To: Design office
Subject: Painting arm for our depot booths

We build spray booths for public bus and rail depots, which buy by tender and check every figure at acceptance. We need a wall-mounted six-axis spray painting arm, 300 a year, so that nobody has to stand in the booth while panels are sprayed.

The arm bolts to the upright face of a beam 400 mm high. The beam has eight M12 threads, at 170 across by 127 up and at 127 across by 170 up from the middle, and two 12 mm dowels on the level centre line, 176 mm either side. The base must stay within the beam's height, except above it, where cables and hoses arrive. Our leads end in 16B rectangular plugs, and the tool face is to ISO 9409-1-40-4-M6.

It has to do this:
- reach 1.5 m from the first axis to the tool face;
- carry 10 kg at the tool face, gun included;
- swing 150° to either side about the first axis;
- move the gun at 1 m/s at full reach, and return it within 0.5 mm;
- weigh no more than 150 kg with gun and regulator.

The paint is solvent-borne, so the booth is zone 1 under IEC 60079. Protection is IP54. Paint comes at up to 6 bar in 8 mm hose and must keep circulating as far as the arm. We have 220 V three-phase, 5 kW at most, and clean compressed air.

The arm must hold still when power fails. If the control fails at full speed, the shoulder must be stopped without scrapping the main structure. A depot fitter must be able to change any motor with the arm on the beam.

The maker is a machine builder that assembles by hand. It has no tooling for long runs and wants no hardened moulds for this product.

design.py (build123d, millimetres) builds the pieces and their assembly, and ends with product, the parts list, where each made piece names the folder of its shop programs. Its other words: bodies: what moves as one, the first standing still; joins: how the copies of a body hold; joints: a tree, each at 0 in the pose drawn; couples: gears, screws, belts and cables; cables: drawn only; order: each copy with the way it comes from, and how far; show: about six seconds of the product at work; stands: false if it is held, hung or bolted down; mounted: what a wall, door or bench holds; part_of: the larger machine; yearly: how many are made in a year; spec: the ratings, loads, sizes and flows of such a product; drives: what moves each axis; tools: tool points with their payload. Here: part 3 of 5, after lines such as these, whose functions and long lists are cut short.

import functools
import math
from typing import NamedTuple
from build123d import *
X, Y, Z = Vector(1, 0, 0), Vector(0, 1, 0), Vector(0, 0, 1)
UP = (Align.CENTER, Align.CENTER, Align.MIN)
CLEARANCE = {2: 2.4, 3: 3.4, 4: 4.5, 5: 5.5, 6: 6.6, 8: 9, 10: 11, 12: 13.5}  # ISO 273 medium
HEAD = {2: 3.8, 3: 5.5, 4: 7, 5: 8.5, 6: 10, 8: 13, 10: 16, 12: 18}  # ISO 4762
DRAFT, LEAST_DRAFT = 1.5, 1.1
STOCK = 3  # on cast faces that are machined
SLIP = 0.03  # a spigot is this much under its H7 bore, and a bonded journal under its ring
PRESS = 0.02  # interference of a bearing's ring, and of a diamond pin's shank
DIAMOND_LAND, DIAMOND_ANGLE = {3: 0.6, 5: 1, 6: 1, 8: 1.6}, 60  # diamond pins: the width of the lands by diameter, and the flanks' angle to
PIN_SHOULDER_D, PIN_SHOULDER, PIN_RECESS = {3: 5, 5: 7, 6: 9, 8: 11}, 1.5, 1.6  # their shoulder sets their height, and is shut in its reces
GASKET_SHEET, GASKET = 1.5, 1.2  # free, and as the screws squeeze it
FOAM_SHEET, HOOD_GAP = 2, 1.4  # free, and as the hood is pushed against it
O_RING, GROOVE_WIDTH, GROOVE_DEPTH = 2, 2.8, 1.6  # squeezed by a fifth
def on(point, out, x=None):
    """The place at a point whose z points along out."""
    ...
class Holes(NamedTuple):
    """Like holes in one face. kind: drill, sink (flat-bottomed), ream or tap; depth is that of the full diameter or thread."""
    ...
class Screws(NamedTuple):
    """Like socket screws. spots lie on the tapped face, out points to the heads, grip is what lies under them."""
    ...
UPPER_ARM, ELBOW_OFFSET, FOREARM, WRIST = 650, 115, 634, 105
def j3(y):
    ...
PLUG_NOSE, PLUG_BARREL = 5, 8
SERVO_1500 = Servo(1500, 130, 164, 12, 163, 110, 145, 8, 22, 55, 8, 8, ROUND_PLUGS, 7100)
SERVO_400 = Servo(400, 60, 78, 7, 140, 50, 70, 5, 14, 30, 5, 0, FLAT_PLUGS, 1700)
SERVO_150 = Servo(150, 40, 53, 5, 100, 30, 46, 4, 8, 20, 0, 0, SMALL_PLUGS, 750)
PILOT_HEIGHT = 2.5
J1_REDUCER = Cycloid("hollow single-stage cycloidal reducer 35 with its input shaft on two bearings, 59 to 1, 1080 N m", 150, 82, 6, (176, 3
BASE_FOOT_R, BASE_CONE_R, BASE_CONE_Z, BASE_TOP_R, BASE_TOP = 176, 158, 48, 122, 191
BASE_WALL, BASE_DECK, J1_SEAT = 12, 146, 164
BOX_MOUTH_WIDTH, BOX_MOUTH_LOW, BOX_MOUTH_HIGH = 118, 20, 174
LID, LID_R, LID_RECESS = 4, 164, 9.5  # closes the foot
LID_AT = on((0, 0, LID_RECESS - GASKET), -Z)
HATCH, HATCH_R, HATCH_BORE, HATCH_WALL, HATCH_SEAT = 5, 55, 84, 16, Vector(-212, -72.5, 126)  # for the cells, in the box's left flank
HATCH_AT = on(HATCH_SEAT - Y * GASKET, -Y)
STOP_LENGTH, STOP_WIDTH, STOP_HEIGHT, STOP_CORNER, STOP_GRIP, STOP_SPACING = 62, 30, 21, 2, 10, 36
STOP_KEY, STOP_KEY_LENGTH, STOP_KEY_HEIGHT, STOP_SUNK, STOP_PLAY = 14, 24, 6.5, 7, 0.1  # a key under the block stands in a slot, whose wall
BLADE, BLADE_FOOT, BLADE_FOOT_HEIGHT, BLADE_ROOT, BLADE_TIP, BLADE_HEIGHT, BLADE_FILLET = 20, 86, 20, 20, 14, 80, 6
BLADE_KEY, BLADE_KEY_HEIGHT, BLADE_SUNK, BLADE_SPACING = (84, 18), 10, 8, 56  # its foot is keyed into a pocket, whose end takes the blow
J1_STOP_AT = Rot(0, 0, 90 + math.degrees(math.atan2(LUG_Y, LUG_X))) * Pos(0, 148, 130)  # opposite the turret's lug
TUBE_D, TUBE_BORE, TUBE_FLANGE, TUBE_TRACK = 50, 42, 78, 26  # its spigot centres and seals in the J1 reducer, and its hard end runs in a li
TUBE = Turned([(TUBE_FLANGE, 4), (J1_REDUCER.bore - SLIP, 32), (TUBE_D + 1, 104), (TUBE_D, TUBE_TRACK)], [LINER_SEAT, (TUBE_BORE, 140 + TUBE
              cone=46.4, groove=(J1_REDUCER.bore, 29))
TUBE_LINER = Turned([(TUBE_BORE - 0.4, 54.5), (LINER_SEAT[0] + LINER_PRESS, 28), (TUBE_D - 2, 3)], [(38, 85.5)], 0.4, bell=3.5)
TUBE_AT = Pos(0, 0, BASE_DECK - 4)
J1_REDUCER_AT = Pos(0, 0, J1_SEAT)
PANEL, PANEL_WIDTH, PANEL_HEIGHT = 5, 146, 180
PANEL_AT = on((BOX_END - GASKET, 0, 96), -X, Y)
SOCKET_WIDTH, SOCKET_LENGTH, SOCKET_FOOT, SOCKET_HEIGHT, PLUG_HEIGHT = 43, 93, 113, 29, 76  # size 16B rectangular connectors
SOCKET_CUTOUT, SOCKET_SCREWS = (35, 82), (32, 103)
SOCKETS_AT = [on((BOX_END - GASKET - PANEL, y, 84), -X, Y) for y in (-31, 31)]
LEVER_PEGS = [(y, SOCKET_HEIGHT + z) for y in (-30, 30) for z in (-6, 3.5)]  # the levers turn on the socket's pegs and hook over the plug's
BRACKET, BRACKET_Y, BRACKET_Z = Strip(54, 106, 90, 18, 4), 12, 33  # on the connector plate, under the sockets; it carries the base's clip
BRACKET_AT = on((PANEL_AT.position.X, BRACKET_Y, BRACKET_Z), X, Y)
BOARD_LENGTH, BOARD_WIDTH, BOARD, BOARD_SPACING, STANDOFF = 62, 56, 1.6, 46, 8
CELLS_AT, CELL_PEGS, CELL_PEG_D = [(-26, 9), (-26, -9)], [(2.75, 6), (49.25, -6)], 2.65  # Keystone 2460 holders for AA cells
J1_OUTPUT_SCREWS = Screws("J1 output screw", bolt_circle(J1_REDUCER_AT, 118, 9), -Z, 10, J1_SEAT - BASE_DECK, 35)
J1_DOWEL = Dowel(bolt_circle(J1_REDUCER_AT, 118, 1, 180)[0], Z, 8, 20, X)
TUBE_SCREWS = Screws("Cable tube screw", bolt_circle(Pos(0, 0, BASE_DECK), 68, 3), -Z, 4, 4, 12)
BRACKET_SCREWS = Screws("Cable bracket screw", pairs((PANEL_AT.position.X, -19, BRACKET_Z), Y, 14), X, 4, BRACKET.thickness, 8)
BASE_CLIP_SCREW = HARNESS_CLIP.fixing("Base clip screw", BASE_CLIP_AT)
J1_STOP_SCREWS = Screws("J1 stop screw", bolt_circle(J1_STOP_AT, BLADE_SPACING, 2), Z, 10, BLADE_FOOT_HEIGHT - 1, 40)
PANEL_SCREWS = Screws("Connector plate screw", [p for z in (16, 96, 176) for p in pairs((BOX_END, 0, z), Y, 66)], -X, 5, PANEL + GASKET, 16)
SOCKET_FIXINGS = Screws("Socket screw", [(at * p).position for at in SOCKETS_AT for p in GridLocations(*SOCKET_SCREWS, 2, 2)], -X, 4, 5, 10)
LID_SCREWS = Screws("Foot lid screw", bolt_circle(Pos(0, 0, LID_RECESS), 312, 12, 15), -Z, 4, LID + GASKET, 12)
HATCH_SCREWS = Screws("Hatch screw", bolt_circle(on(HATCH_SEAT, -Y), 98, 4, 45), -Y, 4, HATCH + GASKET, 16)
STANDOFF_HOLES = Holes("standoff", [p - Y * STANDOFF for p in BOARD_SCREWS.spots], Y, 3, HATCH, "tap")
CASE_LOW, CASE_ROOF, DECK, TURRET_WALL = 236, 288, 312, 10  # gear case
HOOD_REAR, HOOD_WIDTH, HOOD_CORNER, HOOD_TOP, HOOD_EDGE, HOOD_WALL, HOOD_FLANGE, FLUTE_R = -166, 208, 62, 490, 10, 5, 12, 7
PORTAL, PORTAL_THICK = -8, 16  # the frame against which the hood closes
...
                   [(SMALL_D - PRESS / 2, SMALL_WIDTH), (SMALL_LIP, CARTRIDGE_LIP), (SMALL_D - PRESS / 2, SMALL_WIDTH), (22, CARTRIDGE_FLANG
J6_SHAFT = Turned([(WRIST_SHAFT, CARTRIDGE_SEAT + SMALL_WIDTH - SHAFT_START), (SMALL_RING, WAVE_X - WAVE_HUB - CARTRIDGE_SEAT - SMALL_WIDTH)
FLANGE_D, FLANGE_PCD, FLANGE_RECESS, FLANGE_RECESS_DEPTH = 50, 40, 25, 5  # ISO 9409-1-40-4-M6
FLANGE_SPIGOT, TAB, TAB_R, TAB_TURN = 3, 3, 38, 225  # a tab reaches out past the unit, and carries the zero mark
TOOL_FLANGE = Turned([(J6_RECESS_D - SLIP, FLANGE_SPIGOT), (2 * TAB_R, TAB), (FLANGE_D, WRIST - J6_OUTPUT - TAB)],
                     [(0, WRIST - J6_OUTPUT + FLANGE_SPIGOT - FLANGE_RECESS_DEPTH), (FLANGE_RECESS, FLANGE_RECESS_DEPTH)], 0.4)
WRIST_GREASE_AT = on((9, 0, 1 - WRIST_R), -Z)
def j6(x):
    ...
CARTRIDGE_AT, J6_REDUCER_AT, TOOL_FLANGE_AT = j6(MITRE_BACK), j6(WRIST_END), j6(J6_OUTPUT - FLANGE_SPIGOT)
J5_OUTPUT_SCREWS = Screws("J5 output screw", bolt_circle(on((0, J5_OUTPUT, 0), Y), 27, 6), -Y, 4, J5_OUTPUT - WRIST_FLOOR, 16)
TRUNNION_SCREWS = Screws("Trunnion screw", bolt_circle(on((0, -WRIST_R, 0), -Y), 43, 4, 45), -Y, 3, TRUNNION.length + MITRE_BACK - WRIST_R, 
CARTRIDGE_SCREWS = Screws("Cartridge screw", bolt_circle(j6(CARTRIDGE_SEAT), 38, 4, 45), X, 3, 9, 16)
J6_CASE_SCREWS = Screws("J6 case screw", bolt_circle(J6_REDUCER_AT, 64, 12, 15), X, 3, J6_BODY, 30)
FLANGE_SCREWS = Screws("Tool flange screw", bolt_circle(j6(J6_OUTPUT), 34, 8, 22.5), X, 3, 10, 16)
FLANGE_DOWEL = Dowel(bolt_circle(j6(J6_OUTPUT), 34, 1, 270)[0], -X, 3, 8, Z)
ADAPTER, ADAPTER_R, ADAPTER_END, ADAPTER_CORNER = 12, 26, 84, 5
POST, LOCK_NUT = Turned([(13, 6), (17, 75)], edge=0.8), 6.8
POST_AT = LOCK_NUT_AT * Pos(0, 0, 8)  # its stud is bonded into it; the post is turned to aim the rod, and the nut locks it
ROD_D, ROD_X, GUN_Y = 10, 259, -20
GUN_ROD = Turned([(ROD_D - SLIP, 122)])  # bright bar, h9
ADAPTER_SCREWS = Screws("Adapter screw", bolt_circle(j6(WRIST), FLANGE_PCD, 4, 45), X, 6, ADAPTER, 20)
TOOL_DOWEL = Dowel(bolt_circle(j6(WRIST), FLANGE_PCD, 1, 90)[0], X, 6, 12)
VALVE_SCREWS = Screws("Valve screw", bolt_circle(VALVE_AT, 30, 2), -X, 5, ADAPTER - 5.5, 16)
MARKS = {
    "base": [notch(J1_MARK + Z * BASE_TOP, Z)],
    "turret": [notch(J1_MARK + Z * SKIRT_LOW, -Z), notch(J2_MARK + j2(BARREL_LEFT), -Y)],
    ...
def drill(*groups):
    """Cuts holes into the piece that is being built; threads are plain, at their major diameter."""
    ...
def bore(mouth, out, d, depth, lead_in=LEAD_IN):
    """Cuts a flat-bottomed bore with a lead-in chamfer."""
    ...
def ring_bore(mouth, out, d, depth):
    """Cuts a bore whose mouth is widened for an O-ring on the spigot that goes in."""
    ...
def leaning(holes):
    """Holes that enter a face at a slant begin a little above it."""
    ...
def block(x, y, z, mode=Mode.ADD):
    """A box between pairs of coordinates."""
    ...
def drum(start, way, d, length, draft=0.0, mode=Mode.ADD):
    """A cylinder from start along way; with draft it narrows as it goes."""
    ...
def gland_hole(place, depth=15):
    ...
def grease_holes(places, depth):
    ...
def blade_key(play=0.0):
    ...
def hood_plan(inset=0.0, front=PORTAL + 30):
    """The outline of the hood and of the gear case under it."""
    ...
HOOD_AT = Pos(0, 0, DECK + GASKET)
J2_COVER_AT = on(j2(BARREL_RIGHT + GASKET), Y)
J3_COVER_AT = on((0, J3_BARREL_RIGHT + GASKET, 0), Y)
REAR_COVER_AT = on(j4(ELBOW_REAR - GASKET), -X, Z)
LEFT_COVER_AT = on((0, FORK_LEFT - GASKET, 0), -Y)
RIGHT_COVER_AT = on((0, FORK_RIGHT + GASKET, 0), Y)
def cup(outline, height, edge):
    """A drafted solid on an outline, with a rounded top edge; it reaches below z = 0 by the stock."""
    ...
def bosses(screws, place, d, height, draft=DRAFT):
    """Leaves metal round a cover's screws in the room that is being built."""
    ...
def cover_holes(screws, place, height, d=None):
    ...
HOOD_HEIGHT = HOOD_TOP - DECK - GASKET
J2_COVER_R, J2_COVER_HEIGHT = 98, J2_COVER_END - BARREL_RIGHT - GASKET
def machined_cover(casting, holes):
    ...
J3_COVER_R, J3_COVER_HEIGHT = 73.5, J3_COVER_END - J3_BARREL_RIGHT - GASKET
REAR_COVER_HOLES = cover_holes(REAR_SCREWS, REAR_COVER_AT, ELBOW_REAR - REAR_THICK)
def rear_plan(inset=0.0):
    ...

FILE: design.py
def rear_cover_shape(wall=0.0):
    thick, thin, cap = (ELBOW_REAR - GASKET - x - wall for x in (REAR_THICK, REAR_THIN, REAR_CAP_END))
    with BuildPart() as shape:
        extrude(rear_plan(wall).moved(Pos(0, 0, -STOCK)), thick + 10, taper=DRAFT)
        split(bisect_by=Plane((REAR_LOW - ELBOW_OFFSET, 0, thick), z_dir=(thin - thick, 0, REAR_LOW - ELBOW_FRONT)))
        fillet(shape.faces().sort_by(Axis.Z)[-1].edges(), 7 - wall)
        with BuildPart() as dome:  # cap over the J4 encoder
            with Locations((J4_CENTRES, 0, 0)):
                Cone(REAR_CAP_R - wall, REAR_CAP_TOP_R + 2 - wall, cap, align=UP)
            fillet(dome.faces().sort_by(Axis.Z)[-1].edges(), 12 - wall)
        for r, height in [] if wall else REAR_STEPS:
            with BuildPart() as step:  # at the cap's foot
                drum((J4_CENTRES, 0, 0), Z, 2 * r, height, DRAFT)
                fillet(step.faces().sort_by(Axis.Z)[-1].edges(), 2)
    return shape.part


def rear_cover_casting():
    with BuildPart() as cover:
        add(rear_cover_shape())
        with BuildPart(mode=Mode.SUBTRACT):
            add(rear_cover_shape(COVER_WALL))
            bosses(REAR_SCREWS, REAR_COVER_AT, 18, ELBOW_REAR - REAR_THICK)
    return cover.part


def make_rear_cover():
    return machined_cover(rear_cover_casting(), REAR_COVER_HOLES)


LEFT_COVER_HEIGHT, RIGHT_COVER_HEIGHT = FORK_LEFT - GASKET - LEFT_COVER_END, RIGHT_COVER_END - FORK_RIGHT - GASKET
LEFT_COVER_HOLES = cover_holes(LEFT_COVER_SCREWS, LEFT_COVER_AT, LEFT_COVER_HEIGHT)
RIGHT_COVER_HOLES = cover_holes(RIGHT_COVER_SCREWS, RIGHT_COVER_AT, RIGHT_COVER_HEIGHT)


def oval(first_r, second_r, centres):
    """The outline round a circle at the origin and one at x = centres."""
    lean = math.asin((first_r - second_r) / centres)
    way = math.copysign(1, centres)
    a, b = (Vector(x + r * math.sin(lean), r * math.cos(lean)) for x, r in ((0, first_r), (centres, second_r)))
    with BuildSketch() as outline:
        with BuildLine():
            Line(a, b)
            ThreePointArc(b, (centres + way * second_r, 0), (b.X, -b.Y))
            Line((b.X, -b.Y), (a.X, -a.Y))
            ThreePointArc((a.X, -a.Y), (-way * first_r, 0), a)
        make_face()
    face = outline.sketch.face()
    return face if face.normal_at().Z > 0 else -face


def side_plan(inset=0.0):
    return oval(SIDE_FRONT_R - inset, SIDE_REAR_R - inset, SIDE_REAR_X)


def side_cover_casting(screws, place, height, low, knee):
    """A belt cover; behind x = knee its back falls to the height low."""
    with BuildPart() as cover:
        for wall, mode in ((0, Mode.ADD), (SIDE_WALL, Mode.SUBTRACT)):
            with BuildPart(mode=mode):
                add(cup(side_plan(wall), height - wall, SIDE_EDGE - wall))
                split(bisect_by=Plane((knee + wall / 3, 0, height - wall), z_dir=(height - low, 0, SIDE_REAR_X - SIDE_REAR_R - knee)))
                if wall:
                    bosses(screws, place, 14, height)
    return cover.part


def left_cover_casting():
    return side_cover_casting(LEFT_COVER_SCREWS, LEFT_COVER_AT, LEFT_COVER_HEIGHT, FORK_LEFT - GASKET - LEFT_COVER_LOW, LEFT_COVER_KNEE)


def right_cover_casting():
    return side_cover_casting(RIGHT_COVER_SCREWS, RIGHT_COVER_AT, RIGHT_COVER_HEIGHT, RIGHT_COVER_SCREWS.grip, SIDE_REAR_X - 22)


def make_left_cover():
    return machined_cover(left_cover_casting(), LEFT_COVER_HOLES)


def make_right_cover():
    return machined_cover(right_cover_casting(), RIGHT_COVER_HOLES)


# ---- Gaskets and plates
def gasket(outer, inner, screws=None, place=None, thickness=GASKET_SHEET):
    """A flat frame with a land round each screw, at its free thickness."""
    spots = [(p.X, p.Y) for p in screws.tapped().within(place).spots] if screws else []
    with BuildPart() as sheet:
        with BuildSketch():
            add(outer)
            with BuildSketch(mode=Mode.SUBTRACT):
                add(inner)
                if spots:
                    with Locations(*spots):
                        Circle(HEAD[screws.size] / 2 + 3, mode=Mode.SUBTRACT)
            if spots:
                with Locations(*spots):
                    Circle(CLEARANCE[screws.size] / 2, mode=Mode.SUBTRACT)
        extrude(amount=thickness)
    return sheet.part


def disc(r):
    return Face(Wire.make_circle(r))


def make_panel_gasket():
    return gasket(RectangleRounded(PANEL_WIDTH, PANEL_HEIGHT, 6), RectangleRounded(BOX_MOUTH_WIDTH + 2, PANEL_HEIGHT - 22, 8), PANEL_SCREWS, PANEL_AT)


def make_lid_gasket():
    return gasket(disc(LID_R), disc(BASE_CONE_R - BASE_WALL + 2), LID_SCREWS, LID_AT)


def make_hatch_gasket():
    return gasket(disc(HATCH_R), disc(HATCH_BORE / 2 + 1), HATCH_SCREWS, HATCH_AT)


def make_hood_gasket():
    return gasket(hood_plan(0, PORTAL), hood_plan(HOOD_WALL + 1), HOOD_SCREWS, HOOD_AT)


HOOD_SEAL_AT = on((PORTAL - FOAM_SHEET, 0, DECK + GASKET), X, Y)


def make_hood_seal():
    frames, lean = [], HOOD_HEIGHT * math.tan(math.radians(DRAFT))
    for inset, low in ((0, 0), (HOOD_WALL + 1, -1)):
        half = HOOD_WIDTH / 2 - inset
        with BuildSketch() as arch:
            Polygon((-half, low), (half, low), (half - lean, HOOD_HEIGHT - inset), (lean - half, HOOD_HEIGHT - inset), align=None)
            fillet(arch.vertices().group_by(Axis.Y)[-1], HOOD_EDGE - inset)
        frames.append(arch.sketch)
    return gasket(*frames, thickness=FOAM_SHEET)


def make_j2_gasket():
    return gasket(disc(J2_COVER_R - 0.5), disc(BARREL_ROOM / 2 + 1), J2_COVER_SCREWS, J2_COVER_AT)


def make_j3_gasket():
    return gasket(disc(J3_COVER_R), disc(J3_ROOM / 2 + 3), J3_COVER_SCREWS, J3_COVER_AT)


def make_rear_gasket():
    return gasket(rear_plan(), rear_plan(COVER_WALL + 1), REAR_SCREWS, REAR_COVER_AT)


def make_side_gasket():
    return gasket(side_plan(), side_plan(SIDE_WALL + 1), RIGHT_COVER_SCREWS, RIGHT_COVER_AT)


PANEL_HOLES = [SOCKET_FIXINGS.tapped(PANEL).within(PANEL_AT), BRACKET_SCREWS._replace(spots=[p - X * PANEL for p in BRACKET_SCREWS.spots], out=-X).tapped(PANEL).within(PANEL_AT)]
HATCH_HOLES = [STANDOFF_HOLES._replace(spots=[p - Y * HATCH for p in STANDOFF_HOLES.spots], out=-Y).within(HATCH_AT)]


def round_plate(r, screws, place):
    with BuildSketch() as outline:
        Circle(r)
        with Locations(*[(p.X, p.Y) for p in screws.tapped().within(place).spots]):
            Circle(CLEARANCE[screws.size] / 2, mode=Mode.SUBTRACT)
    return outline.sketch.face()


def make_foot_lid():
    with BuildPart() as lid:
        extrude(round_plate(LID_R, LID_SCREWS, LID_AT), LID)
    return lid.part


def make_battery_hatch():
    with BuildPart() as hatch:
        extrude(round_plate(HATCH_R, HATCH_SCREWS, HATCH_AT), HATCH)
        drill(*HATCH_HOLES)
    return hatch.part


def panel_outline():
    plane = Plane(PANEL_AT)
    with BuildSketch() as outline:
        RectangleRounded(PANEL_WIDTH, PANEL_HEIGHT, 6)
        with Locations(*[tuple(plane.to_local_coords(at.position))[:2] for at in SOCKETS_AT]):
            RectangleRounded(*SOCKET_CUTOUT, 3, mode=Mode.SUBTRACT)
        with Locations(*[tuple(plane.to_local_coords(p))[:2] for p in PANEL_SCREWS.spots]):
            Circle(CLEARANCE[PANEL_SCREWS.size] / 2, mode=Mode.SUBTRACT)
    return outline.sketch.face()


def make_connector_plate():
    with BuildPart() as plate:
        extrude(panel_outline(), PANEL)
        drill(*PANEL_HOLES)
    return plate.part


MOTOR_PLATE_HOLES = [Holes("motor screw", SERVO_150.bolts(Pos(0, 0, MOTOR_PLATE)), Z, SERVO_150.screw, MOTOR_PLATE, "tap")]


def motor_plate_outline():
    with BuildSketch() as outline:
        Circle(MOTOR_PLATE_R + 1)
        Rectangle(MOTOR_PLATE_WIDTH, 4 * MOTOR_PLATE_R, mode=Mode.INTERSECT)
        fillet(outline.vertices(), 3)
        Circle(SERVO_150.pilot / 2 + 0.15, mode=Mode.SUBTRACT)
        with GridLocations(*MOTOR_PLATE_SLOTS, 2, 2):  # the plate slides to tighten the belt
            SlotCenterToCenter(SLOT_TRAVEL, CLEARANCE[4], mode=Mode.SUBTRACT)
    return outline.sketch.face()


def make_motor_plate():
    with BuildPart() as plate:
        extrude(motor_plate_outline(), MOTOR_PLATE)
        drill(*MOTOR_PLATE_HOLES)
    return plate.part


def foot_holes(screws, place, *reliefs):
    """The holes in a bracket's foot, as ((x, y), diameter)."""
    return [(tuple(Plane(place).to_local_coords(spot))[:2], d) for spot, d in [*[(spot, CLEARANCE[screws.size]) for spot in screws.spots], *reliefs]]


# The relief lies over the tip of a socket's screw
BRACKET_HOLES = foot_holes(BRACKET_SCREWS, BRACKET_AT, (min(SOCKET_FIXINGS.spots, key=lambda p: (p - BRACKET_SCREWS.spots[0]).length), 6))
TURRET_BRACKET_HOLES = foot_holes(TURRET_BRACKET_SCREWS, TURRET_BRACKET_AT)
BRACKET_THREAD, TURRET_BRACKET_THREAD = BASE_CLIP_SCREW.tapped(BRACKET.thickness + 2).within(BRACKET_AT), TURRET_CLIP_SCREW.tapped(TURRET_BRACKET.thickness + 2).within(TURRET_BRACKET_AT)

def bracket(strip, holes, thread):
    t, along = strip.thickness, X.rotate(Axis.Z, strip.angle)
    corner, heel = Y * t, X * t * math.tan(math.radians(strip.angle / 2))
    tip = corner + along * strip.leg
    with BuildPart() as piece:
        with BuildSketch(Plane.XZ) as side:
            Polygon((-strip.foot, 0), heel, tip + along.cross(Z) * t, tip, corner, (-strip.foot, t), align=None)
            for vertex, r in zip((corner, heel), (t, 2 * t) if strip.angle > 0 else (2 * t, t)):
                fillet(side.vertices().sort_by_distance(vertex)[0], r)
        extrude(amount=strip.width / 2, both=True)
        for spot, d in holes:
            drum(spot, Z, d, t, mode=Mode.SUBTRACT)
        drill(thread)
    return piece.part


def make_cable_bracket():
    return bracket(BRACKET, BRACKET_HOLES, BRACKET_THREAD)


def make_turret_bracket():
    return bracket(TURRET_BRACKET, TURRET_BRACKET_HOLES, TURRET_BRACKET_THREAD)


def make_battery_board():
    with BuildPart() as board:
        with BuildSketch():
            RectangleRounded(BOARD_LENGTH, BOARD_WIDTH, 10)
            with GridLocations(1, BOARD_SPACING, 1, 2):
                Circle(1.6, mode=Mode.SUBTRACT)
            with Locations(*CELLS_AT), Locations(*CELL_PEGS):
                Circle(CELL_PEG_D / 2, mode=Mode.SUBTRACT)
        extrude(amount=BOARD)
    return board.part


# ---- Turned pieces
def turned(shape, holes=()):
    with BuildPart() as piece:
        revolve(shape.section(), Axis.Z)
        if shape.groove:
            d, z = shape.groove
            with BuildSketch(Plane.XY.offset(z)):
                Circle(d / 2 + 1)
                Circle(d / 2 - GROOVE_DEPTH, mode=Mode.SUBTRACT)
            extrude(amount=GROOVE_WIDTH / 2, both=True, mode=Mode.SUBTRACT)
        if holes:
            drill(*holes)
    return piece.part


def local(place, *groups):
    return [holes.within(place) for holes in groups]


def flats(*heights, length=FLAT_LENGTH):
    """Cuts flats on the +y side of a wrist shaft."""
    for z in heights:
        block((-WRIST_SHAFT, WRIST_SHAFT), (FLAT_R, WRIST_SHAFT), (z - length / 2, z + length / 2), Mode.SUBTRACT)


def radial(name, r, z, size, depth, way=X):
    return Holes(name, [way * r + Z * z], way, size, depth, "tap")


SHOULDER_CAP_HOLES = local(SHOULDER_CAP_AT, SHOULDER_CAP_SCREWS.sunk(5), SHOULDER_CAP_SCREWS.clear(), gland_hole(SHOULDER_GLAND_AT))
ELBOW_CAP_HOLES = local(ELBOW_CAP_AT, ELBOW_CAP_SCREWS.sunk(6), ELBOW_CAP_SCREWS.clear())
TUBE_HOLES = local(TUBE_AT, TUBE_SCREWS.clear())
HOLDER_HOLES = local(HOLDER_AT, HOLDER_STUD._replace(out=Y, depth=28))
NOSE_RING_HOLES = local(NOSE_RING_AT, NOSE_SCREWS.sunk(NOSE_RING_END - ELBOW_NOSE - NOSE_SCREWS.grip), NOSE_SCREWS.clear(), *MARKS["nose ring"])
COLLAR_HOLES = local(COLLAR_AT, J4_OUTPUT_SCREWS.clear(), SLEEVE_SCREWS.tapped(), ROOT_DOWEL.hole(1), ROOT_DOWEL.recess(), *MARKS["collar"])
COLLAR_THREADS = local(COLLAR_AT, *[leaning(pair.tapped(COLLAR_FLANGE + 2)) for pair in ROOT_PAIRS])
SLEEVE_HOLES = local(SLEEVE_AT, SLEEVE_SCREWS.clear())
TRUNNION_HOLES = local(TRUNNION_AT, TRUNNION_SCREWS.clear())
CARTRIDGE_HOLES = local(CARTRIDGE_AT, CARTRIDGE_SCREWS.sunk(CARTRIDGE_FLANGE - CARTRIDGE_SCREWS.grip), CARTRIDGE_SCREWS.clear())
TOOL_FLANGE_HOLES = local(TOOL_FLANGE_AT, FLANGE_SCREWS.sunk(WRIST - J6_OUTPUT - FLANGE_SCREWS.grip), FLANGE_SCREWS.clear(), ADAPTER_SCREWS.tapped(), TOOL_DOWEL.hole(1),
                          FLANGE_DOWEL.hole(1), FLANGE_DOWEL.recess(), *MARKS["flange"])
MITRE_SCREW = radial("set screw", 8, 14.8, 3, 4.5, Y)
WAVE_SCREW = radial("set screw", WAVE_HUB_D / 2, -WAVE_HUB / 2, 3, 6, Y)
CROSS_SHAFT_FLATS = [MITRE_SCREW.spots[0].Z - SHAFT_START, CROSS_SHAFT.length - PULLEY_WIDTH / 2]
J6_SHAFT_FLATS = [MITRE_SCREW.spots[0].Z - SHAFT_START, WAVE_X + WAVE_SCREW.spots[0].Z - SHAFT_START]
STRIKER_AT = on(STRIKER_SCREW.spots[0], -Z)
STRIKER_HOLES = local(STRIKER_AT, STRIKER_SCREW.tapped())
POST_STUD = Holes("stud", [Vector()], -Z, 8, 16, "tap")
ROD_Z = ROD_X - POST_AT.position.X
POST_HOLES = [POST_STUD, Holes("gun rod", [Vector(9, 0, ROD_Z)], X, ROD_D, 19, "ream"), Holes("set screw", [Z * POST.length], Z, 6, POST.length - ROD_Z - ROD_D / 2 + 2, "tap")]


def make_shoulder_cap():
    return turned(SHOULDER_CAP, SHOULDER_CAP_HOLES)


def make_elbow_cap():
    return turned(ELBOW_CAP, ELBOW_CAP_HOLES)


def make_cable_tube():
    return turned(TUBE, TUBE_HOLES)


def make_tube_liner():
    return turned(TUBE_LINER)


def make_striker():
    return turned(STRIKER, STRIKER_HOLES)


def make_hose_holder():
    return turned(HOLDER, HOLDER_HOLES)


def make_nose_ring():
    return turned(NOSE_RING, NOSE_RING_HOLES)


def make_collar():
    return turned(COLLAR, COLLAR_HOLES + COLLAR_THREADS)


def make_sleeve():
    return turned(SLEEVE, SLEEVE_HOLES)


def make_sleeve_liner():
    return turned(SLEEVE_LINER)


def make_trunnion():
    return turned(TRUNNION, TRUNNION_HOLES)


def make_bearing_spacer():
    return turned(BEARING_SPACER)


def make_cross_shaft():
    with BuildPart() as shaft:
        revolve(CROSS_SHAFT.section(), Axis.Z)
        flats(*CROSS_SHAFT_FLATS)
    return shaft.part


def make_cartridge():
    return turned(CARTRIDGE, CARTRIDGE_HOLES)


def make_j6_shaft():
    with BuildPart() as shaft:
        revolve(J6_SHAFT.section(), Axis.Z)
        flats(*J6_SHAFT_FLATS)
    return shaft.part


def tab_outline():
    return Pos(0, 0, FLANGE_SPIGOT) * Rot(0, 0, TAB_TURN) * oval(FLANGE_D / 2, 8, TAB_R - 5)


def make_tool_flange():
    with BuildPart() as flange:
        revolve(TOOL_FLANGE.section(), Axis.Z)
        with BuildPart(mode=Mode.SUBTRACT):  # the collar is cut back to the tab
            drum((0, 0, FLANGE_SPIGOT), Z, 2 * TAB_R + 10, TAB)
            extrude(tab_outline(), TAB, mode=Mode.SUBTRACT)
        drill(*TOOL_FLANGE_HOLES)
    return flange.part


def make_pillar():
    return turned(PILLAR)


def make_post():
    return turned(POST, POST_HOLES)


def make_gun_rod():
    return turned(GUN_ROD)


# ---- Spur gears, 20 degree involute
BACKLASH = 0.08  # in modules, on each gear
KEY_HEIGHT = {5: 2, 6: 2.5, 8: 3}  # DIN 6885 A, over the shaft; the keyway is 0.3 deeper


def flank(module, teeth, backlash):
    """A tooth's flank from root to tip, as (radius, angle from the tooth's middle)."""
    r, pressure = module * teeth / 2, math.radians(20)
    base, root, tip = r * math.cos(pressure), r - 1.25 * module, r + module
    radii = [max(base, root) + (tip - max(base, root)) * k / 5 for k in range(6)]
    half = (math.pi / 2 - backlash) / teeth + math.tan(pressure) - pressure
    points = [(q, half - math.tan(a := math.acos(base / q)) + a) for q in radii]
    return ([(root, points[0][1])] if root < base - 0.02 else []) + points


def spur_gear(shape, module, teeth, holes, motor=None):
    side = [Vector(r * math.cos(a), r * math.sin(a)).rotate(Axis.Z, -180 / teeth) for r, a in flank(module, teeth, BACKLASH)]
    with BuildSketch() as gap:
        with BuildLine():
            for way in (1, -1):
                points = [(p.X, way * p.Y) for p in side]
                if len(points) > 6:
                    Line(*points[:2])
                Spline(*points[-6:])
            Line(side[0], (side[0].X, -side[0].Y))
            Polyline(side[-1], (side[-1].X + module, 0), (side[-1].X, -side[-1].Y))
        make_face()
    with BuildPart() as gear:
        revolve(shape.section(), Axis.Z)
        with BuildSketch():
            with PolarLocations(0, teeth, 180 / teeth):
                add(gap.sketch)
        extrude(amount=shape.outside[0][1], mode=Mode.SUBTRACT)
        if motor:
            block((0, keyway(motor)), (-motor.key / 2, motor.key / 2), (0, shape.length), Mode.SUBTRACT)
        drill(*holes)
    return gear.part


def keyway(motor):
    return motor.shaft / 2 + KEY_HEIGHT[motor.key] + 0.3


J1_WHEEL_HOLES = local(J1_WHEEL_AT, J1_WHEEL_SCREWS.sunk(5.5), J1_WHEEL_SCREWS.clear())
J4_WHEEL_HOLES = local(J4_WHEEL_AT, J4_WHEEL_SCREWS.clear())
J1_PINION_SCREW = radial("set screw", 17, 28, 6, 8, -X)
J4_PINION_SCREW = radial("set screw", 13, 17, 5, 8, -X)


def make_j1_wheel():
    return spur_gear(J1_WHEEL, J1_MODULE, J1_WHEEL_TEETH, J1_WHEEL_HOLES)


def make_j1_pinion():
    return spur_gear(J1_PINION, J1_MODULE, J1_PINION_TEETH, [J1_PINION_SCREW], SERVO_1500)


def make_j4_wheel():
    return spur_gear(J4_WHEEL, J4_MODULE, J4_WHEEL_TEETH, J4_WHEEL_HOLES)


def make_j4_pinion():
    return spur_gear(J4_PINION, J4_MODULE, J4_PINION_TEETH, [J4_PINION_SCREW], SERVO_400)


# ---- Milled pieces
STOP_HOLES = local(J2_STOP_AT, J2_STOP_SCREWS.sunk(STOP_HEIGHT - STOP_GRIP), J2_STOP_SCREWS.clear())
BLADE_HOLES = local(J1_STOP_AT, J1_STOP_SCREWS.sunk(2, 22), J1_STOP_SCREWS.clear_from_joint())


def stop_outline():
    with BuildSketch() as outline:
        RectangleRounded(STOP_LENGTH, STOP_WIDTH, STOP_CORNER)
    return outline.sketch.face()


def stop_key():
    with BuildSketch() as key:
        RectangleRounded(STOP_KEY - STOP_PLAY, STOP_KEY_LENGTH, 1)
    return key.sketch.face()


def make_stop_block():
    with BuildPart() as stop:
        extrude(stop_outline(), STOP_HEIGHT)
        extrude(stop_key(), -STOP_KEY_HEIGHT)
        drill(*STOP_HOLES)
    return stop.part


def blade_outline(stock=0.0):
    """An upturned T, whose stem tapers; stock is left under its foot."""
    half = [(BLADE_FOOT / 2, -stock), (BLADE_FOOT / 2, BLADE_FOOT_HEIGHT), (BLADE_ROOT / 2, BLADE_FOOT_HEIGHT), (BLADE_ROOT / 2, BLADE_FOOT_HEIGHT + 4 * BLADE_FILLET), (BLADE_TIP / 2, BLADE_HEIGHT)]
    with BuildSketch() as outline:
        Polygon(*half, *[(-x, y) for x, y in half[::-1]], align=None)
        fillet([outline.vertices().sort_by_distance((side * BLADE_ROOT / 2, BLADE_FOOT_HEIGHT))[0] for side in (1, -1)], BLADE_FILLET)
        fillet(outline.vertices().group_by(Axis.Y)[-1], 2)
    return outline.sketch.face()


def make_stop_blade():
    with BuildPart() as blade:
        extrude(Plane.XZ * blade_outline(), BLADE / 2, both=True)
        with BuildSketch():
            Rectangle(2 * BLADE_FOOT, 2 * BLADE)
            add(blade_key(), mode=Mode.SUBTRACT)
        extrude(amount=BLADE_KEY_HEIGHT, mode=Mode.SUBTRACT)
        drill(*BLADE_HOLES)
    return blade.part


WRIST_HOLES = [J5_OUTPUT_SCREWS.clear_from_joint(), TRUNNION_SCREWS.tapped(), CARTRIDGE_SCREWS.tapped(), J6_CASE_SCREWS.tapped(), *grease_holes([WRIST_GREASE_AT], 18), *MARKS["wrist"]]
WRIST_STEP = 0.6


def wrist_outline():
    """The wrist body as seen along J5."""
    with BuildSketch() as outline:
        add(oval(WRIST_R, TAIL_R, TAIL_X))
        Rectangle(WRIST_END, 2 * WRIST_R, align=(Align.MIN, Align.CENTER))
    return Plane.XZ * outline.sketch.face()


def neck_outline():
    """The neck ends in a step with round corners."""
    with BuildSketch() as outline:
        RectangleRounded(2 * (WRIST_R - WRIST_STEP), 2 * (WRIST_R - WRIST_STEP), 2 * WRIST_CORNER)
    return outline.sketch.face()


def make_wrist_body():
    with BuildPart() as body:
        extrude(wrist_outline(), WRIST_R, both=True)
        with BuildSketch(Plane.YZ.offset(WRIST_GROOVE)):
            Rectangle(100, 100)
            add(neck_outline(), mode=Mode.SUBTRACT)
        extrude(amount=WRIST_END - WRIST_GROOVE, mode=Mode.SUBTRACT)
        bore((0, -WRIST_R, 0), -Y, WRIST_BORE, WRIST_R + WRIST_FLOOR, 0.5)
        bore((0, WRIST_R, 0), Y, J5_OUTPUT_D, WRIST_R - J5_OUTPUT, 0.4)
        ring_bore((WRIST_END, 0, 0), X, J6_PILOT, WRIST_END - CARTRIDGE_SEAT)
        bore((CARTRIDGE_SEAT, 0, 0), X, CARTRIDGE_D, CARTRIDGE_SEAT - CARTRIDGE_D / 2, 0.5)
        drill(*WRIST_HOLES)
    return body.part


ADAPTER_AT = j6(WRIST)
ADAPTER_HOLES = local(ADAPTER_AT, ADAPTER_SCREWS.clear_from_joint(), TOOL_DOWEL.hole(-1), VALVE_SCREWS.sunk(5.5), VALVE_SCREWS.clear())


def adapter_outline():
    with BuildSketch() as outline:
        Circle(ADAPTER_R)
        Rectangle(ADAPTER_END, 2 * ADAPTER_R, align=(Align.MIN, Align.CENTER))
        fillet(outline.vertices().group_by(Axis.X)[-1], ADAPTER_CORNER)
    return outline.sketch.face()


def make_adapter_plate():
    with BuildPart() as plate:
        extrude(adapter_outline(), ADAPTER)
        drill(*ADAPTER_HOLES)
    return plate.part


MANIFOLD_AT = on((MANIFOLD_X, 0, MANIFOLD_Z), X)
PASSAGE_PLUGS = [Holes("passage plug", [PASSAGE_AT.position + out * (MANIFOLD_WIDTH / 2)], out, TAPER_PLUG, TAPER_LENGTH + 0.5, "tap", TAPER_PITCH) for out in (Y, -Y)]
MANIFOLD_HOLES = local(MANIFOLD_AT, MANIFOLD_PORTS, STEM_PORT, MANIFOLD_SCREWS.sunk(MANIFOLD / 2), MANIFOLD_SCREWS.clear()._replace(depth=MANIFOLD / 2 + 1), *PASSAGE_PLUGS)


def manifold_outline():
    with BuildSketch() as outline:
        Rectangle(MANIFOLD_WIDTH, MANIFOLD_BAR)
        Rectangle(MANIFOLD_TONGUE, MANIFOLD_Z - MANIFOLD_SCREWS.spots[0].Z + 9, align=(Align.CENTER, Align.MAX))
        fillet(outline.vertices(), 6.5)
    return outline.sketch.face()


def make_manifold():
    with BuildPart() as plate:
        extrude(manifold_outline(), MANIFOLD)
        drill(*MANIFOLD_HOLES)
        drum(Vector(-MANIFOLD_WIDTH / 2, 0, PASSAGE_DEPTH), X, PASSAGE, MANIFOLD_WIDTH, mode=Mode.SUBTRACT)
    return plate.part


# ---- Bought pieces, to their outside sizes
def lathed(*points):
    """Adds a solid of revolution through (diameter, z)."""
    add(Solid.revolve(Face(Wire.make_polygon([(d / 2, 0, z) for d, z in points])), 360, Axis.Z))


def hexagon(across, z, height, mode=Mode.ADD):
    add(Solid.extrude(Face(Wire.make_polygon([Vector(across / math.sqrt(3), 0, z).rotate(Axis.Z, 60 * k) for k in range(6)])), Z * height), mode=mode)


def ring(outer, inner, width, edge=0.3):
    with BuildPart() as piece:
        rim = [(outer - 2 * edge, 0), (outer, edge), (outer, width - edge), (outer - 2 * edge, width)] if edge else [(outer, 0), (outer, width)]
        lathed((inner, 0), *rim, (inner, width))
    return piece.part


@functools.cache
def make_screw(size, length):
    head, tip = HEAD[size], min(0.12 * size, 0.6)
    with BuildPart() as screw:
        lathed((0, -length), (size - 2 * tip, -length), (size, tip - length), (size, 0), (head, 0), (head, 0.9 * size), (0.9 * head, size), (0, size))
        hexagon({2: 1.5, 3: 2.5, 4: 3, 5: 4, 6: 5, 8: 6, 10: 8, 12: 10}[size], 0.45 * size, size, Mode.SUBTRACT)
    return screw.part


@functools.cache
def make_set_screw(size, length):
    tip = min(0.12 * size, 0.6)
    with BuildPart() as screw:
        lathed((0, -length), (size - 2 * tip, -length), (size, tip - length), (size, 0), (0, 0))
        hexagon(size / 2, -min(0.65 * size, length / 2), size, Mode.SUBTRACT)
    return screw.part


def make_stud(size, length):
    with BuildPart() as stud:
        lathed((0, -length), (size - 1.2, -length), (size, 0.6 - length), (size, 0), (0, 0))
    return stud.part


def make_dowel(pin):
    edge = min(pin.d / 10, 0.5)
    with BuildPart() as dowel:
        lathed((0, 0), (pin.d - 2 * edge, 0), (pin.d, edge), (pin.d, pin.length - edge), (pin.d - 2 * edge, pin.length), (0, pin.length))
    return dowel.part


def make_diamond_pin(pin):
    edge, shank, shoulder, head = min(pin.d / 10, 0.5), pin.d + PRESS, PIN_SHOULDER_D[pin.d], pin.d - SLIP
    seat, land, slope = pin.length / 2 - PIN_RECESS, DIAMOND_LAND[pin.d] / 2, math.tan(math.radians(DIAMOND_ANGLE))
    reach = math.sqrt(head**2 / 4 - land**2) + land * slope
    with BuildPart() as diamond:
        lathed((0, 0), (shank - 2 * edge, 0), (shank, edge), (shank, seat), (shoulder, seat), (shoulder, seat + PIN_SHOULDER), (head, seat + PIN_SHOULDER),
               (head, pin.length - edge), (head - 2 * edge, pin.length), (0, pin.length))
        with BuildSketch(Plane.XY.offset(seat + PIN_SHOULDER)):
            Circle(pin.d)
            Polygon(*[p for side in (1, -1) for p in ((side * reach / slope, 0), (0, side * reach))], align=None, mode=Mode.SUBTRACT)
        extrude(amount=pin.length, mode=Mode.SUBTRACT)
    return diamond.part


def make_o_ring(d):
    with BuildPart() as cord:
        Torus((d - O_RING) / 2, O_RING / 2)
    return cord.part


def o_ring_z(unit):
    return (unit.flange[1] + unit.spigot[1]) / 2


def make_shaft_seal(shaft, d, width):
    """Its open side, z = 0, faces the grease."""
    lip = (d - shaft) / 8
    with BuildPart() as seal:
        lathed((shaft, 2), (shaft + lip, 0), (shaft + 2 * lip, 0), (shaft + 2 * lip, width - 2), (d - 4, width - 2), (d - 4, 0), (d, 0), (d, width), (shaft + lip, width), (shaft, 4))
    return seal.part


def shaft_thread(motor):
    return Holes("centre", [Z * motor.shaft_length], Z, motor.centre, 2.5 * motor.centre, "tap")


def plug_nose(plug, play=0.0):
    """What enters the socket."""
    with BuildPart() as nose:
        with BuildSketch(Plane.XY.offset(PLUG_BARREL if plug.thread else 0)) as key:
            if len(plug.nose) == 1:
                Circle(plug.nose[0] / 2 + play)
                split(bisect_by=Plane.XZ.offset(-0.35 * plug.nose[0] - play))
            else:
                Rectangle(*(size + 2 * play for size in plug.nose))
                chamfer(key.vertices().sort_by_distance(plug.nose)[0], 2)
        extrude(amount=-PLUG_NOSE - play)
    return nose.part


def plug_screws(name, motor, place):
    """The screws through the heels of a motor's two flat plugs."""
    plug, sockets = motor.plugs[0], [place * motor.socket(signal) for signal in (False, True)]
    return Screws(name, [(at * Pos(plug.heel.X, 0)).position for at in sockets], Plane(sockets[0]).z_dir, plug.screw, plug.heel.Z, round(plug.heel.Z) + 5)


def plug_threads(motor, *signals):
    holes = plug_screws("plug screw", motor, Pos()).tapped()
    return holes._replace(spots=[holes.spots[signal] for signal in signals])


def motor_sockets(motor, *signals):
    """Adds sockets to the part of a motor that is being built."""
    for plug, place in [(motor.plugs[signal], motor.socket(signal)) for signal in signals]:
        if plug.thread:
            add(place * Solid.make_box(plug.width - 2, plug.width - 2, 12, Plane((1 - plug.width / 2, 1 - plug.width / 2, -12))))
            drum(place.position, X, plug.thread, PLUG_BARREL)
        elif motor.frame > 40:
            add(place * Solid.make_box(2 * plug.reach + 7, plug.width + 1, 14, Plane((-plug.reach - 7, -(plug.width + 1) / 2, -14))))
        add(place * plug_nose(plug, 0.1), mode=Mode.SUBTRACT)
    if motor.plugs[0].screw:
        drill(plug_threads(motor, *signals))


@functools.cache
def servo(motor):
    """Stator housing, rotor, brake and encoder."""
    journal, magnets, drum_d = motor.shaft + 0.1, 0.54 * motor.frame, 0.7 * motor.frame
    front, rear = -motor.flange - 4, 8 - motor.stator
    with BuildPart() as housing:
        with BuildSketch():
            Rectangle(motor.frame, motor.frame)
            Circle(motor.corners / 2, mode=Mode.INTERSECT)
        extrude(amount=-motor.stator)
        with BuildSketch(Plane.XY.offset(-motor.flange)):  # room for the screws along the corners
            with PolarLocations(motor.pcd / 2 + 10, 4, 45):
                SlotCenterToCenter(20, HEAD[motor.screw] + 1.5)
        extrude(amount=-motor.stator, mode=Mode.SUBTRACT)
        drum((0, 0, 0), Z, motor.pilot - SLIP, PILOT_HEIGHT)
        drum((0, 0, rear), Z, magnets + 1.5, front - rear, mode=Mode.SUBTRACT)
        Hole(journal / 2)
        with PolarLocations(motor.pcd / 2, 4, 45):
            Hole(CLEARANCE[motor.screw] / 2)
    with BuildPart() as rotor:
        tail, tip = -motor.brake - 6, motor.shaft_length
        lathed((0, tail), (motor.shaft, tail), (motor.shaft, rear + 0.1), (magnets, rear + 0.1), (magnets, front - 0.1), (motor.shaft, front - 0.1), (motor.shaft, tip - 0.5), (motor.shaft - 1, tip), (0, tip))
        drum((0, 0, -motor.brake + 3), Z, drum_d - 8, 3)  # brake disc
        if motor.key:
            with BuildSketch(Plane.ZX):
                with Locations((0.58 * tip, 0)):
                    SlotOverall(0.7 * tip, motor.key)
            extrude(amount=motor.shaft / 2 + KEY_HEIGHT[motor.key])
        else:
            flats(tip - PULLEY_WIDTH / 2, length=PULLEY_WIDTH)
        if motor.centre:
            drill(shaft_thread(motor))
    with BuildPart() as brake:
        lathed((journal, -motor.stator), (drum_d, -motor.stator), (drum_d, -motor.brake), (journal, -motor.brake))
        if motor.frame > 40:
            motor_sockets(motor, False)
        drum((0, 0, 2.8 - motor.brake), Z, drum_d - 6, 3.4, mode=Mode.SUBTRACT)
    with BuildPart() as encoder:
        cap = 0.62 * motor.frame if motor.frame > 40 else drum_d
        lathed((0, -motor.length), (cap - 4, -motor.length), (cap, 2 - motor.length), (cap, -motor.brake), (journal, -motor.brake), (journal, tail - 1), (0, tail - 1))
        motor_sockets(motor, *([True] if motor.frame > 40 else [False, True]))
    return housing.part, rotor.part, brake.part, encoder.part


@functools.cache
def make_motor_plug(plug, swivel=0):
    with BuildPart() as body:
        if plug.thread:
            ring_nut, neck = PLUG_BARREL + 6, plug.width - 4
            lathed((plug.thread, 0), (plug.width, 0), (plug.width, ring_nut), (neck, ring_nut), (neck, plug.height - 3), (neck - 6, plug.height), (0, plug.height), (0, PLUG_BARREL), (plug.thread, PLUG_BARREL))
            drum(Z * plug.mouth.Z, X.rotate(Axis.Z, swivel), plug.tail, plug.reach)
        else:
            Box(2 * plug.reach, plug.width, plug.height, align=UP)
            fillet(body.faces().sort_by(Axis.Z)[-1].edges().filter_by(Axis.X), 1.5)
            block((plug.heel.X - plug.screw, 0), (-plug.screw - 0.5, plug.screw + 0.5), (0, plug.heel.Z))
            drum(plug.heel, -Z, CLEARANCE[plug.screw], plug.heel.Z, mode=Mode.SUBTRACT)
        add(plug_nose(plug))
    return body.part


def cycloid_case(unit, screws, place):
    inner, (body, body_end), (flange, flange_end), (spigot, end), groove = unit.carrier + 0.1, unit.body, unit.flange, unit.spigot, o_ring_z(unit)
    root, low, high = spigot - 2 * GROOVE_DEPTH, groove - GROOVE_WIDTH / 2, groove + GROOVE_WIDTH / 2
    with BuildPart() as case:
        lathed((inner, unit.proud), (body, unit.proud), (body, body_end), (flange, body_end), (flange, flange_end), (spigot - SLIP, flange_end), (spigot - SLIP, low), (root, low),
               (root, high), (spigot - SLIP, high), (spigot - SLIP, end - 1), (spigot - 2, end), (inner, end), (inner, flange_end - 3.9), (inner + 6, flange_end - 3.9),
               (inner + 6, body_end - 0.1), (inner, body_end - 0.1))
        drill(screws.clear().within(place))
    return case.part


def cycloid_carrier(unit, holes):
    d, race = unit.carrier - SLIP, [(unit.cavity, unit.floor + 8.2), (unit.cavity + 6, unit.floor + 8.2), (unit.cavity + 6, unit.floor)] if unit.bore else [(unit.cavity, unit.floor)]
    with BuildPart() as carrier:
        lathed((unit.bore, 0), (d - 1, 0), (d, 0.5), (d, unit.body[1]), (d + 6, unit.body[1]), (d + 6, unit.flange[1] - 4), (d, unit.flange[1] - 4), (d, unit.length), (unit.cavity, unit.length),
               *race, (unit.bore, unit.floor))
        drill(*holes)
    return carrier.part


def input_gear(unit, motor, place, reach, screw):
    """The reducer's pinion, keyed to the motor's shaft and drawn onto its end by a screw; reach is the distance from the motor's face to the output face."""
    end, sleeve = reach - unit.floor - 1, unit.cavity - 0.2
    with BuildPart() as gear:
        lathed((motor.shaft, 6), (sleeve, 6), (sleeve, end), (0, end), (0, motor.shaft_length), (motor.shaft, motor.shaft_length))
        block((-motor.key / 2, motor.key / 2), (0, keyway(motor)), (0, motor.shaft_length), Mode.SUBTRACT)
        drill(*local(place, screw.sunk(screw.size + 2), screw.clear()))
    return gear.part


J1_CARRIER_HOLES = local(J1_REDUCER_AT, J1_OUTPUT_SCREWS.tapped(), J1_DOWEL.hole(-1))
J2_CARRIER_AT, J3_CARRIER_AT = on((0, J2_OUTPUT, 0), Y), on(j3(J3_OUTPUT), Y)
J2_CARRIER_HOLES = local(J2_CARRIER_AT, J2_OUTPUT_SCREWS.tapped(), J2_DOWEL.hole(-1))
J3_CARRIER_HOLES = local(J3_CARRIER_AT, J3_OUTPUT_SCREWS.tapped(), J3_DOWEL.hole(-1))
J1_INPUT_HOLES = J1_WHEEL_SCREWS.tapped(10).within(J1_REDUCER_AT)
J4_OUTPUT_AT = on((J4_SEAT - FOREARM, 0, 0), X)
J4_OUTPUT_HOLES, J4_INPUT_HOLES = J4_OUTPUT_SCREWS.tapped(6).within(J4_OUTPUT_AT), J4_WHEEL_SCREWS.tapped(4.5).within(J4_REDUCER_AT)
J5_OUTPUT_HOLES = J5_OUTPUT_SCREWS.tapped().within(J5_REDUCER_AT)

def make_j1_input_shaft():
    """The eccentric shaft runs in the reducer's own bearings, one at each end of the carrier."""
    bore_d, flange, floor = TUBE_D + 3, J1_INPUT_FLANGE - J1_SEAT, J1_REDUCER.floor + 0.1
    with BuildPart() as shaft:
        lathed((bore_d, floor), (J1_REDUCER.cavity + 5.9, floor), (J1_REDUCER.cavity + 5.9, floor + 8), (J1_REDUCER.cavity - 0.1, floor + 8), (J1_REDUCER.cavity - 0.1, flange - 10), (92, flange - 10), (92, flange), (J1_INPUT_SPIGOT - SLIP, flange), (J1_INPUT_SPIGOT - SLIP, flange + 8),
               (bore_d, flange + 8))
        drill(J1_INPUT_HOLES)
    return shaft.part


def j4_reducer():
    """Housing, output with its flexspline, and hollow input with its wave generator."""
    body, out = J4_BODY_D - SLIP, J4_OUTPUT_D - SLIP
    with BuildPart() as housing:
        lathed((J4_INPUT_D + 0.1, -J4_BODY), (body - 1, -J4_BODY), (body, 0.5 - J4_BODY), (body, 0), (J4_FLANGE_D, 0), (J4_FLANGE_D, J4_FLANGE), (body, J4_FLANGE), (body, 16), (out + 0.1, 16), (out + 0.1, 4.9),
               (56, 4.9), (56, -6), (51, -6), (51, -19), (J4_INPUT_D + 0.1, -19))
        drill(J4_CASE_SCREWS.clear().within(J4_REDUCER_AT))
    with BuildPart() as output:
        lathed((26.1, J4_OUTPUT), (out, J4_OUTPUT), (out, 5), (50.8, 5), (50.8, -16), (49, -16), (49, 5), (26.1, 5))
        drill(J4_OUTPUT_HOLES)
    with BuildPart() as shaft:
        lathed((J4_BORE, -J4_INPUT), (J4_INPUT_D - SLIP, -J4_INPUT), (J4_INPUT_D - SLIP, -15), (48.8, -15), (48.8, -7), (26, -7), (26, J4_OUTPUT - 0.5), (J4_BORE, J4_OUTPUT - 0.5))
        drill(J4_INPUT_HOLES)
    return housing.part, output.part, shaft.part


def j5_reducer():
    """Housing, output with its flexspline, and input shaft with its wave generator."""
    body, out, face = J5_BODY_D - SLIP, J5_OUTPUT_D - SLIP, J5_OUTPUT - FORK_RIGHT
    with BuildPart() as housing:
        lathed((out + 0.1, -J5_BODY), (body - 1, -J5_BODY), (body, 0.5 - J5_BODY), (body, 0), (J5_FLANGE_D, 0), (J5_FLANGE_D, J5_FLANGE), (50, J5_FLANGE), (46, 9), (WRIST_SHAFT + 0.1, 9), (WRIST_SHAFT + 0.1, 2),
               (CUP_D + 0.2, 2), (CUP_D + 0.2, -6), (CUP_D + 3, -6), (CUP_D + 3, -16.1), (out + 0.1, -16.1))
        drill(J5_CASE_SCREWS.clear().within(J5_REDUCER_AT))
    with BuildPart() as output:
        lathed((0, face), (out, face), (out, -16), (CUP_D, -16), (CUP_D, 1), (CUP_D - 1.5, 1), (CUP_D - 1.5, -14), (0, -14))
        drill(J5_OUTPUT_HOLES)
    with BuildPart() as shaft:
        lathed((0, -5), (CUP_D - 1.7, -5), (CUP_D - 1.7, 1.9), (WRIST_SHAFT, 1.9), (WRIST_SHAFT, PULLEY_GAP + PULLEY_WIDTH), (0, PULLEY_GAP + PULLEY_WIDTH))
        flats(PULLEY_GAP + PULLEY_WIDTH / 2, length=PULLEY_WIDTH)
    return housing.part, output.part, shaft.part


J6_OUTPUT_HOLES = local(J6_REDUCER_AT, FLANGE_SCREWS.tapped(), FLANGE_DOWEL.hole(-1))


def j6_reducer():
    """Housing with circular spline and crossed roller bearing, output with its flexspline, and wave generator."""
    face, rim, cup = J6_OUTPUT - WRIST_END, WAVE_X - WRIST_END - 1, WAVE_D + 2
    with BuildPart() as housing:
        lathed((J6_PILOT + 0.6, 0), (J6_BODY_D, 0), (J6_BODY_D, J6_BODY), (J6_NOSE_D, J6_BODY), (J6_NOSE_D, face - 1.5), (J6_NOSE_D - 1, face - 1), (J6_OUTPUT_D + 0.1, face - 1), (J6_OUTPUT_D + 0.1, J6_BODY - 2),
               (cup + 0.2, J6_BODY - 2), (cup + 0.2, CARTRIDGE_PROUD + 0.3), (J6_PILOT, CARTRIDGE_PROUD + 0.3), (J6_PILOT, 0.3))
        drill(J6_CASE_SCREWS.clear().within(J6_REDUCER_AT))
    with BuildPart() as output:
        floor, recess = J6_BODY - 4, face - FLANGE_SPIGOT - 0.3
        lathed((WAVE_D + 0.2, rim), (cup, rim), (cup, floor + 1.9), (J6_OUTPUT_D, floor + 1.9), (J6_OUTPUT_D, face), (J6_RECESS_D + 0.6, face), (J6_RECESS_D, face - 0.3), (J6_RECESS_D, recess), (0, recess),
               (0, floor), (WAVE_D + 0.2, floor))
        drill(*J6_OUTPUT_HOLES)
    with BuildPart() as generator:
        lathed((WRIST_SHAFT, -WAVE_HUB), (WAVE_HUB_D, -WAVE_HUB), (WAVE_HUB_D, 0), (WAVE_D, 0), (WAVE_D, WAVE - 0.5), (WAVE_D - 1, WAVE), (WRIST_SHAFT, WAVE))
        drill(WAVE_SCREW)
    return housing.part, output.part, generator.part


def make_mitre_gear():
    """The apex of its cone is the origin; a gap lies on +x."""
    r, cone = MITRE_MODULE * MITRE_TEETH / 2, MITRE_MODULE * MITRE_TEETH / math.sqrt(2)
    tip, root, toe = MITRE_MODULE / math.sqrt(2), 1.25 * MITRE_MODULE / math.sqrt(2), 1 - MITRE_FACE / cone
    spur = 2 * cone / MITRE_MODULE  # teeth of the spur gear that the back cone unrolls to
    side = [(q * math.cos(math.pi / spur - a), q * math.sin(math.pi / spur - a)) for q, a in flank(MITRE_MODULE, spur, BACKLASH)]
    side.append((side[-1][0] + 0.5, side[-1][1] + 0.1))
    heel = [Vector(u / math.sqrt(2), w, 2 * r - u / math.sqrt(2)) for u, w in side + [(u, -w) for u, w in side[::-1]]]
    gap = Solid.make_loft([Wire.make_polygon([p * size for p in heel]) for size in (toe - 0.08, 1.08)], ruled=True)
    with BuildPart() as gear:
        lathed((WRIST_SHAFT, toe * (r + root + 0.3)), (2 * toe * (r - root - 0.3), toe * (r + root + 0.3)), (2 * toe * (r + tip), toe * (r - tip)), (2 * (r + tip), r - tip), (16, 12), (16, MITRE_BACK - 0.5),
               (SMALL_RING, MITRE_BACK - 0.5), (SMALL_RING, MITRE_BACK), (WRIST_SHAFT, MITRE_BACK))
        with PolarLocations(0, MITRE_TEETH):
            add(gap, mode=Mode.SUBTRACT)
        drill(MITRE_SCREW)
    return gear.part


def pulley_r(teeth):
    return teeth * BELT_PITCH / (2 * math.pi)


def pulley_screw(teeth):
    return radial("set screw", pulley_r(teeth), PULLEY_WIDTH / 2, 4, pulley_r(teeth) - WRIST_SHAFT / 2 + 0.5, Y)


def make_pulley(teeth, cheek=0.0):
    rim = pulley_r(teeth) - BELT_LAND
    with BuildPart() as pulley:
        with BuildSketch(Plane.XY.offset(cheek)):
            Circle(rim)
            with PolarLocations(rim, teeth):
                SlotOverall(2 * (BELT_TOOTH + 0.15), 2.1, mode=Mode.SUBTRACT)
        extrude(amount=PULLEY_WIDTH - 2 * cheek)
        for z in (0, PULLEY_WIDTH - cheek) if cheek else ():
            drum((0, 0, z), Z, 2 * rim + 4, cheek)
        Hole(WRIST_SHAFT / 2)
        drill(pulley_screw(teeth))
    return pulley.part


def belt_point(belt, s, h):
    """The point s along the loop, clockwise from the top of the motor's pulley, and h outside the pitch line."""
    r1, r2, centres = pulley_r(belt[1]), pulley_r(belt[2]), belt_centres(belt)
    a = math.asin((r1 - r2) / centres)
    run, wrap = centres * math.cos(a), r2 * (math.pi - 2 * a)
    if s < run:
        return Vector((r1 + h) * math.sin(a) + s * math.cos(a), (r1 + h) * math.cos(a) - s * math.sin(a))
    if s < run + wrap:
        return X * centres + (X * (r2 + h)).rotate(Axis.Z, 90 - math.degrees(a + (s - run) / r2))
    if (s := s - run - wrap) < run:
        return Vector(centres + (r2 + h) * math.sin(a) - s * math.cos(a), -(r2 + h) * math.cos(a) - s * math.sin(a))
    return (X * (r1 + h)).rotate(Axis.Z, math.degrees(a - (s - run) / r1) - 90)


def make_belt(belt):
    tooth = [(-0.95, 0), (-0.8, 0.5), (-0.35, BELT_TOOTH - 0.05), (0.35, BELT_TOOTH - 0.05), (0.8, 0.5), (0.95, 0)]
    inside = Wire.make_polygon([belt_point(belt, (k + 0.5) * BELT_PITCH + u, -BELT_LAND - depth) for k in range(belt[0]) for u, depth in tooth])
    back = oval(pulley_r(belt[1]) + BELT_BACK, pulley_r(belt[2]) + BELT_BACK, belt_centres(belt))
    with BuildPart() as loop:
        extrude(Face(back.outer_wire(), [inside]), BELT_WIDTH, Z)
    return loop.part


def pulleys_at(belt, plate):
    """The places of both pulleys, turned so that their grooves take the belt's teeth."""
    places = []
    for teeth, x, tooth in ((belt[1], 0, belt[0] - 2), (belt[2], belt_centres(belt), round(belt_centres(belt) / BELT_PITCH) + 4)):
        p = belt_point(belt, (tooth + 0.5) * BELT_PITCH, 0)
        places.append(plate * Pos(x, 0, PULLEY_GAP) * Rot(0, 0, math.degrees(math.atan2(p.Y, p.X - x)) % (360 / teeth)))
    return places


def connector():
    """Socket housing, plug hood, locking levers and gland of a rectangular connector."""
    top = SOCKET_HEIGHT + PLUG_HEIGHT

    def pegs(places, d, mode=Mode.ADD):
        for y, z in places:
            drum((-SOCKET_WIDTH / 2 - 4, y, z), X, d, SOCKET_WIDTH + 8, mode=mode)

    with BuildPart() as socket:
        with BuildSketch():
            RectangleRounded(SOCKET_WIDTH, SOCKET_FOOT, 4)
            with GridLocations(*SOCKET_SCREWS, 2, 2):
                Circle(CLEARANCE[4] / 2, mode=Mode.SUBTRACT)
        extrude(amount=SOCKET_FIXINGS.grip)
        with BuildSketch():
            RectangleRounded(SOCKET_WIDTH - 1, SOCKET_LENGTH, 5)
        extrude(amount=SOCKET_HEIGHT)
        with BuildSketch():
            RectangleRounded(SOCKET_CUTOUT[0] - 1, SOCKET_CUTOUT[1] - 2, 3)
        extrude(amount=-18)
        pegs(LEVER_PEGS[::2], 4)
    with BuildPart() as plug:
        for z, width, length, radius in ((SOCKET_HEIGHT, SOCKET_WIDTH, SOCKET_LENGTH, 5), (top - 26, SOCKET_WIDTH - 1, SOCKET_LENGTH - 3, 7), (top, SOCKET_WIDTH - 5, 46, 14)):
            with BuildSketch(Plane.XY.offset(z)):
                RectangleRounded(width, length, radius)
        loft(ruled=True)
        pegs(LEVER_PEGS[1::2], 4)
    with BuildPart() as levers:
        with BuildSketch(Plane.XY.offset(SOCKET_HEIGHT - 10)):
            RectangleRounded(SOCKET_WIDTH + 6, SOCKET_LENGTH + 2.8, 6)
            RectangleRounded(SOCKET_WIDTH, SOCKET_LENGTH, 5, mode=Mode.SUBTRACT)
        extrude(amount=18)
        pegs(LEVER_PEGS, 4.1, Mode.SUBTRACT)
    with BuildPart() as gland:
        hexagon(33, top, 8)
        lathed((0, top), (30, top), (30, top + 14), (33, top + 14), (33, top + 34), (24, top + 44), (0, top + 44))
    return socket.part, plug.part, levers.part, gland.part


GLAND_MOUTH = Pos(0, 0, GLAND_HEIGHT)
BENT_MOUTH = on((GLAND_BEND + GLAND_HEIGHT - GLAND_NUT, 0, GLAND_NUT + GLAND_BEND), X)


def conduit_fitting(mouth):
    """Straight or bent, as its mouth lies."""
    cuff, out = GLAND_HEIGHT - GLAND_NUT, Plane(mouth).z_dir
    with BuildPart() as fitting:
        lathed((0, -GLAND_THREAD), (GLAND_D - 1.6, -GLAND_THREAD), (GLAND_D, 0.8 - GLAND_THREAD), (GLAND_D, 0), (0, 0))
        hexagon(36, 0, GLAND_NUT)
        Hole(GLAND_BORE / 2)
        if out.X:
            with BuildSketch(Plane.XY.offset(GLAND_NUT)):
                Circle(GLAND_D_OUTSIDE / 2)
                Circle(GLAND_BORE / 2, mode=Mode.SUBTRACT)
            revolve(axis=Axis((GLAND_BEND, 0, GLAND_NUT), Y), revolution_arc=90)
        drum(mouth.position, -out, GLAND_D_OUTSIDE, cuff)
        chamfer(fitting.faces().sort_by(Axis((0, 0, 0), out))[-1].edges(), 1.5)
        drum(mouth.position, -out, CONDUIT + 0.1, cuff, mode=Mode.SUBTRACT)
    return fitting.part


def make_cable_star():
    """A rubber ring in a fitting's thread; its ribs grip the harness, and the purge air passes between them."""
    with BuildPart() as star:
        with BuildSketch():
            Circle(GLAND_BORE / 2)
            Circle(GLAND_BORE / 2 - 1.5, mode=Mode.SUBTRACT)
            with PolarLocations(GLAND_GRIP / 2, 6):
                Rectangle(2.5, 3, align=(Align.MIN, Align.CENTER))
        extrude(amount=-GLAND_THREAD)
    return star.part


@functools.cache
def p_clip(clip):
    """Band and lining."""
    with BuildPart() as band:
        with BuildSketch(Plane.XZ):
            with Locations((-clip.screw - 1, 0)):
                Rectangle(clip.reach + clip.screw + 1, 2 * clip.band, align=(Align.MIN, Align.MIN))
            with Locations((clip.reach, clip.r)):
                Circle(clip.r)
                Circle(clip.r - clip.band, mode=Mode.SUBTRACT)
        extrude(amount=clip.width / 2, both=True)
        drum((0, 0, 0), Z, CLEARANCE[clip.screw], 2 * clip.band, mode=Mode.SUBTRACT)
    with BuildPart() as lining:
        with BuildSketch(Plane.XZ), Locations((clip.reach, clip.r)):
            Circle(clip.r - clip.band)
            Circle(clip.d / 2, mode=Mode.SUBTRACT)
        extrude(amount=clip.width / 2 + 1, both=True)
    return band.part, lining.part
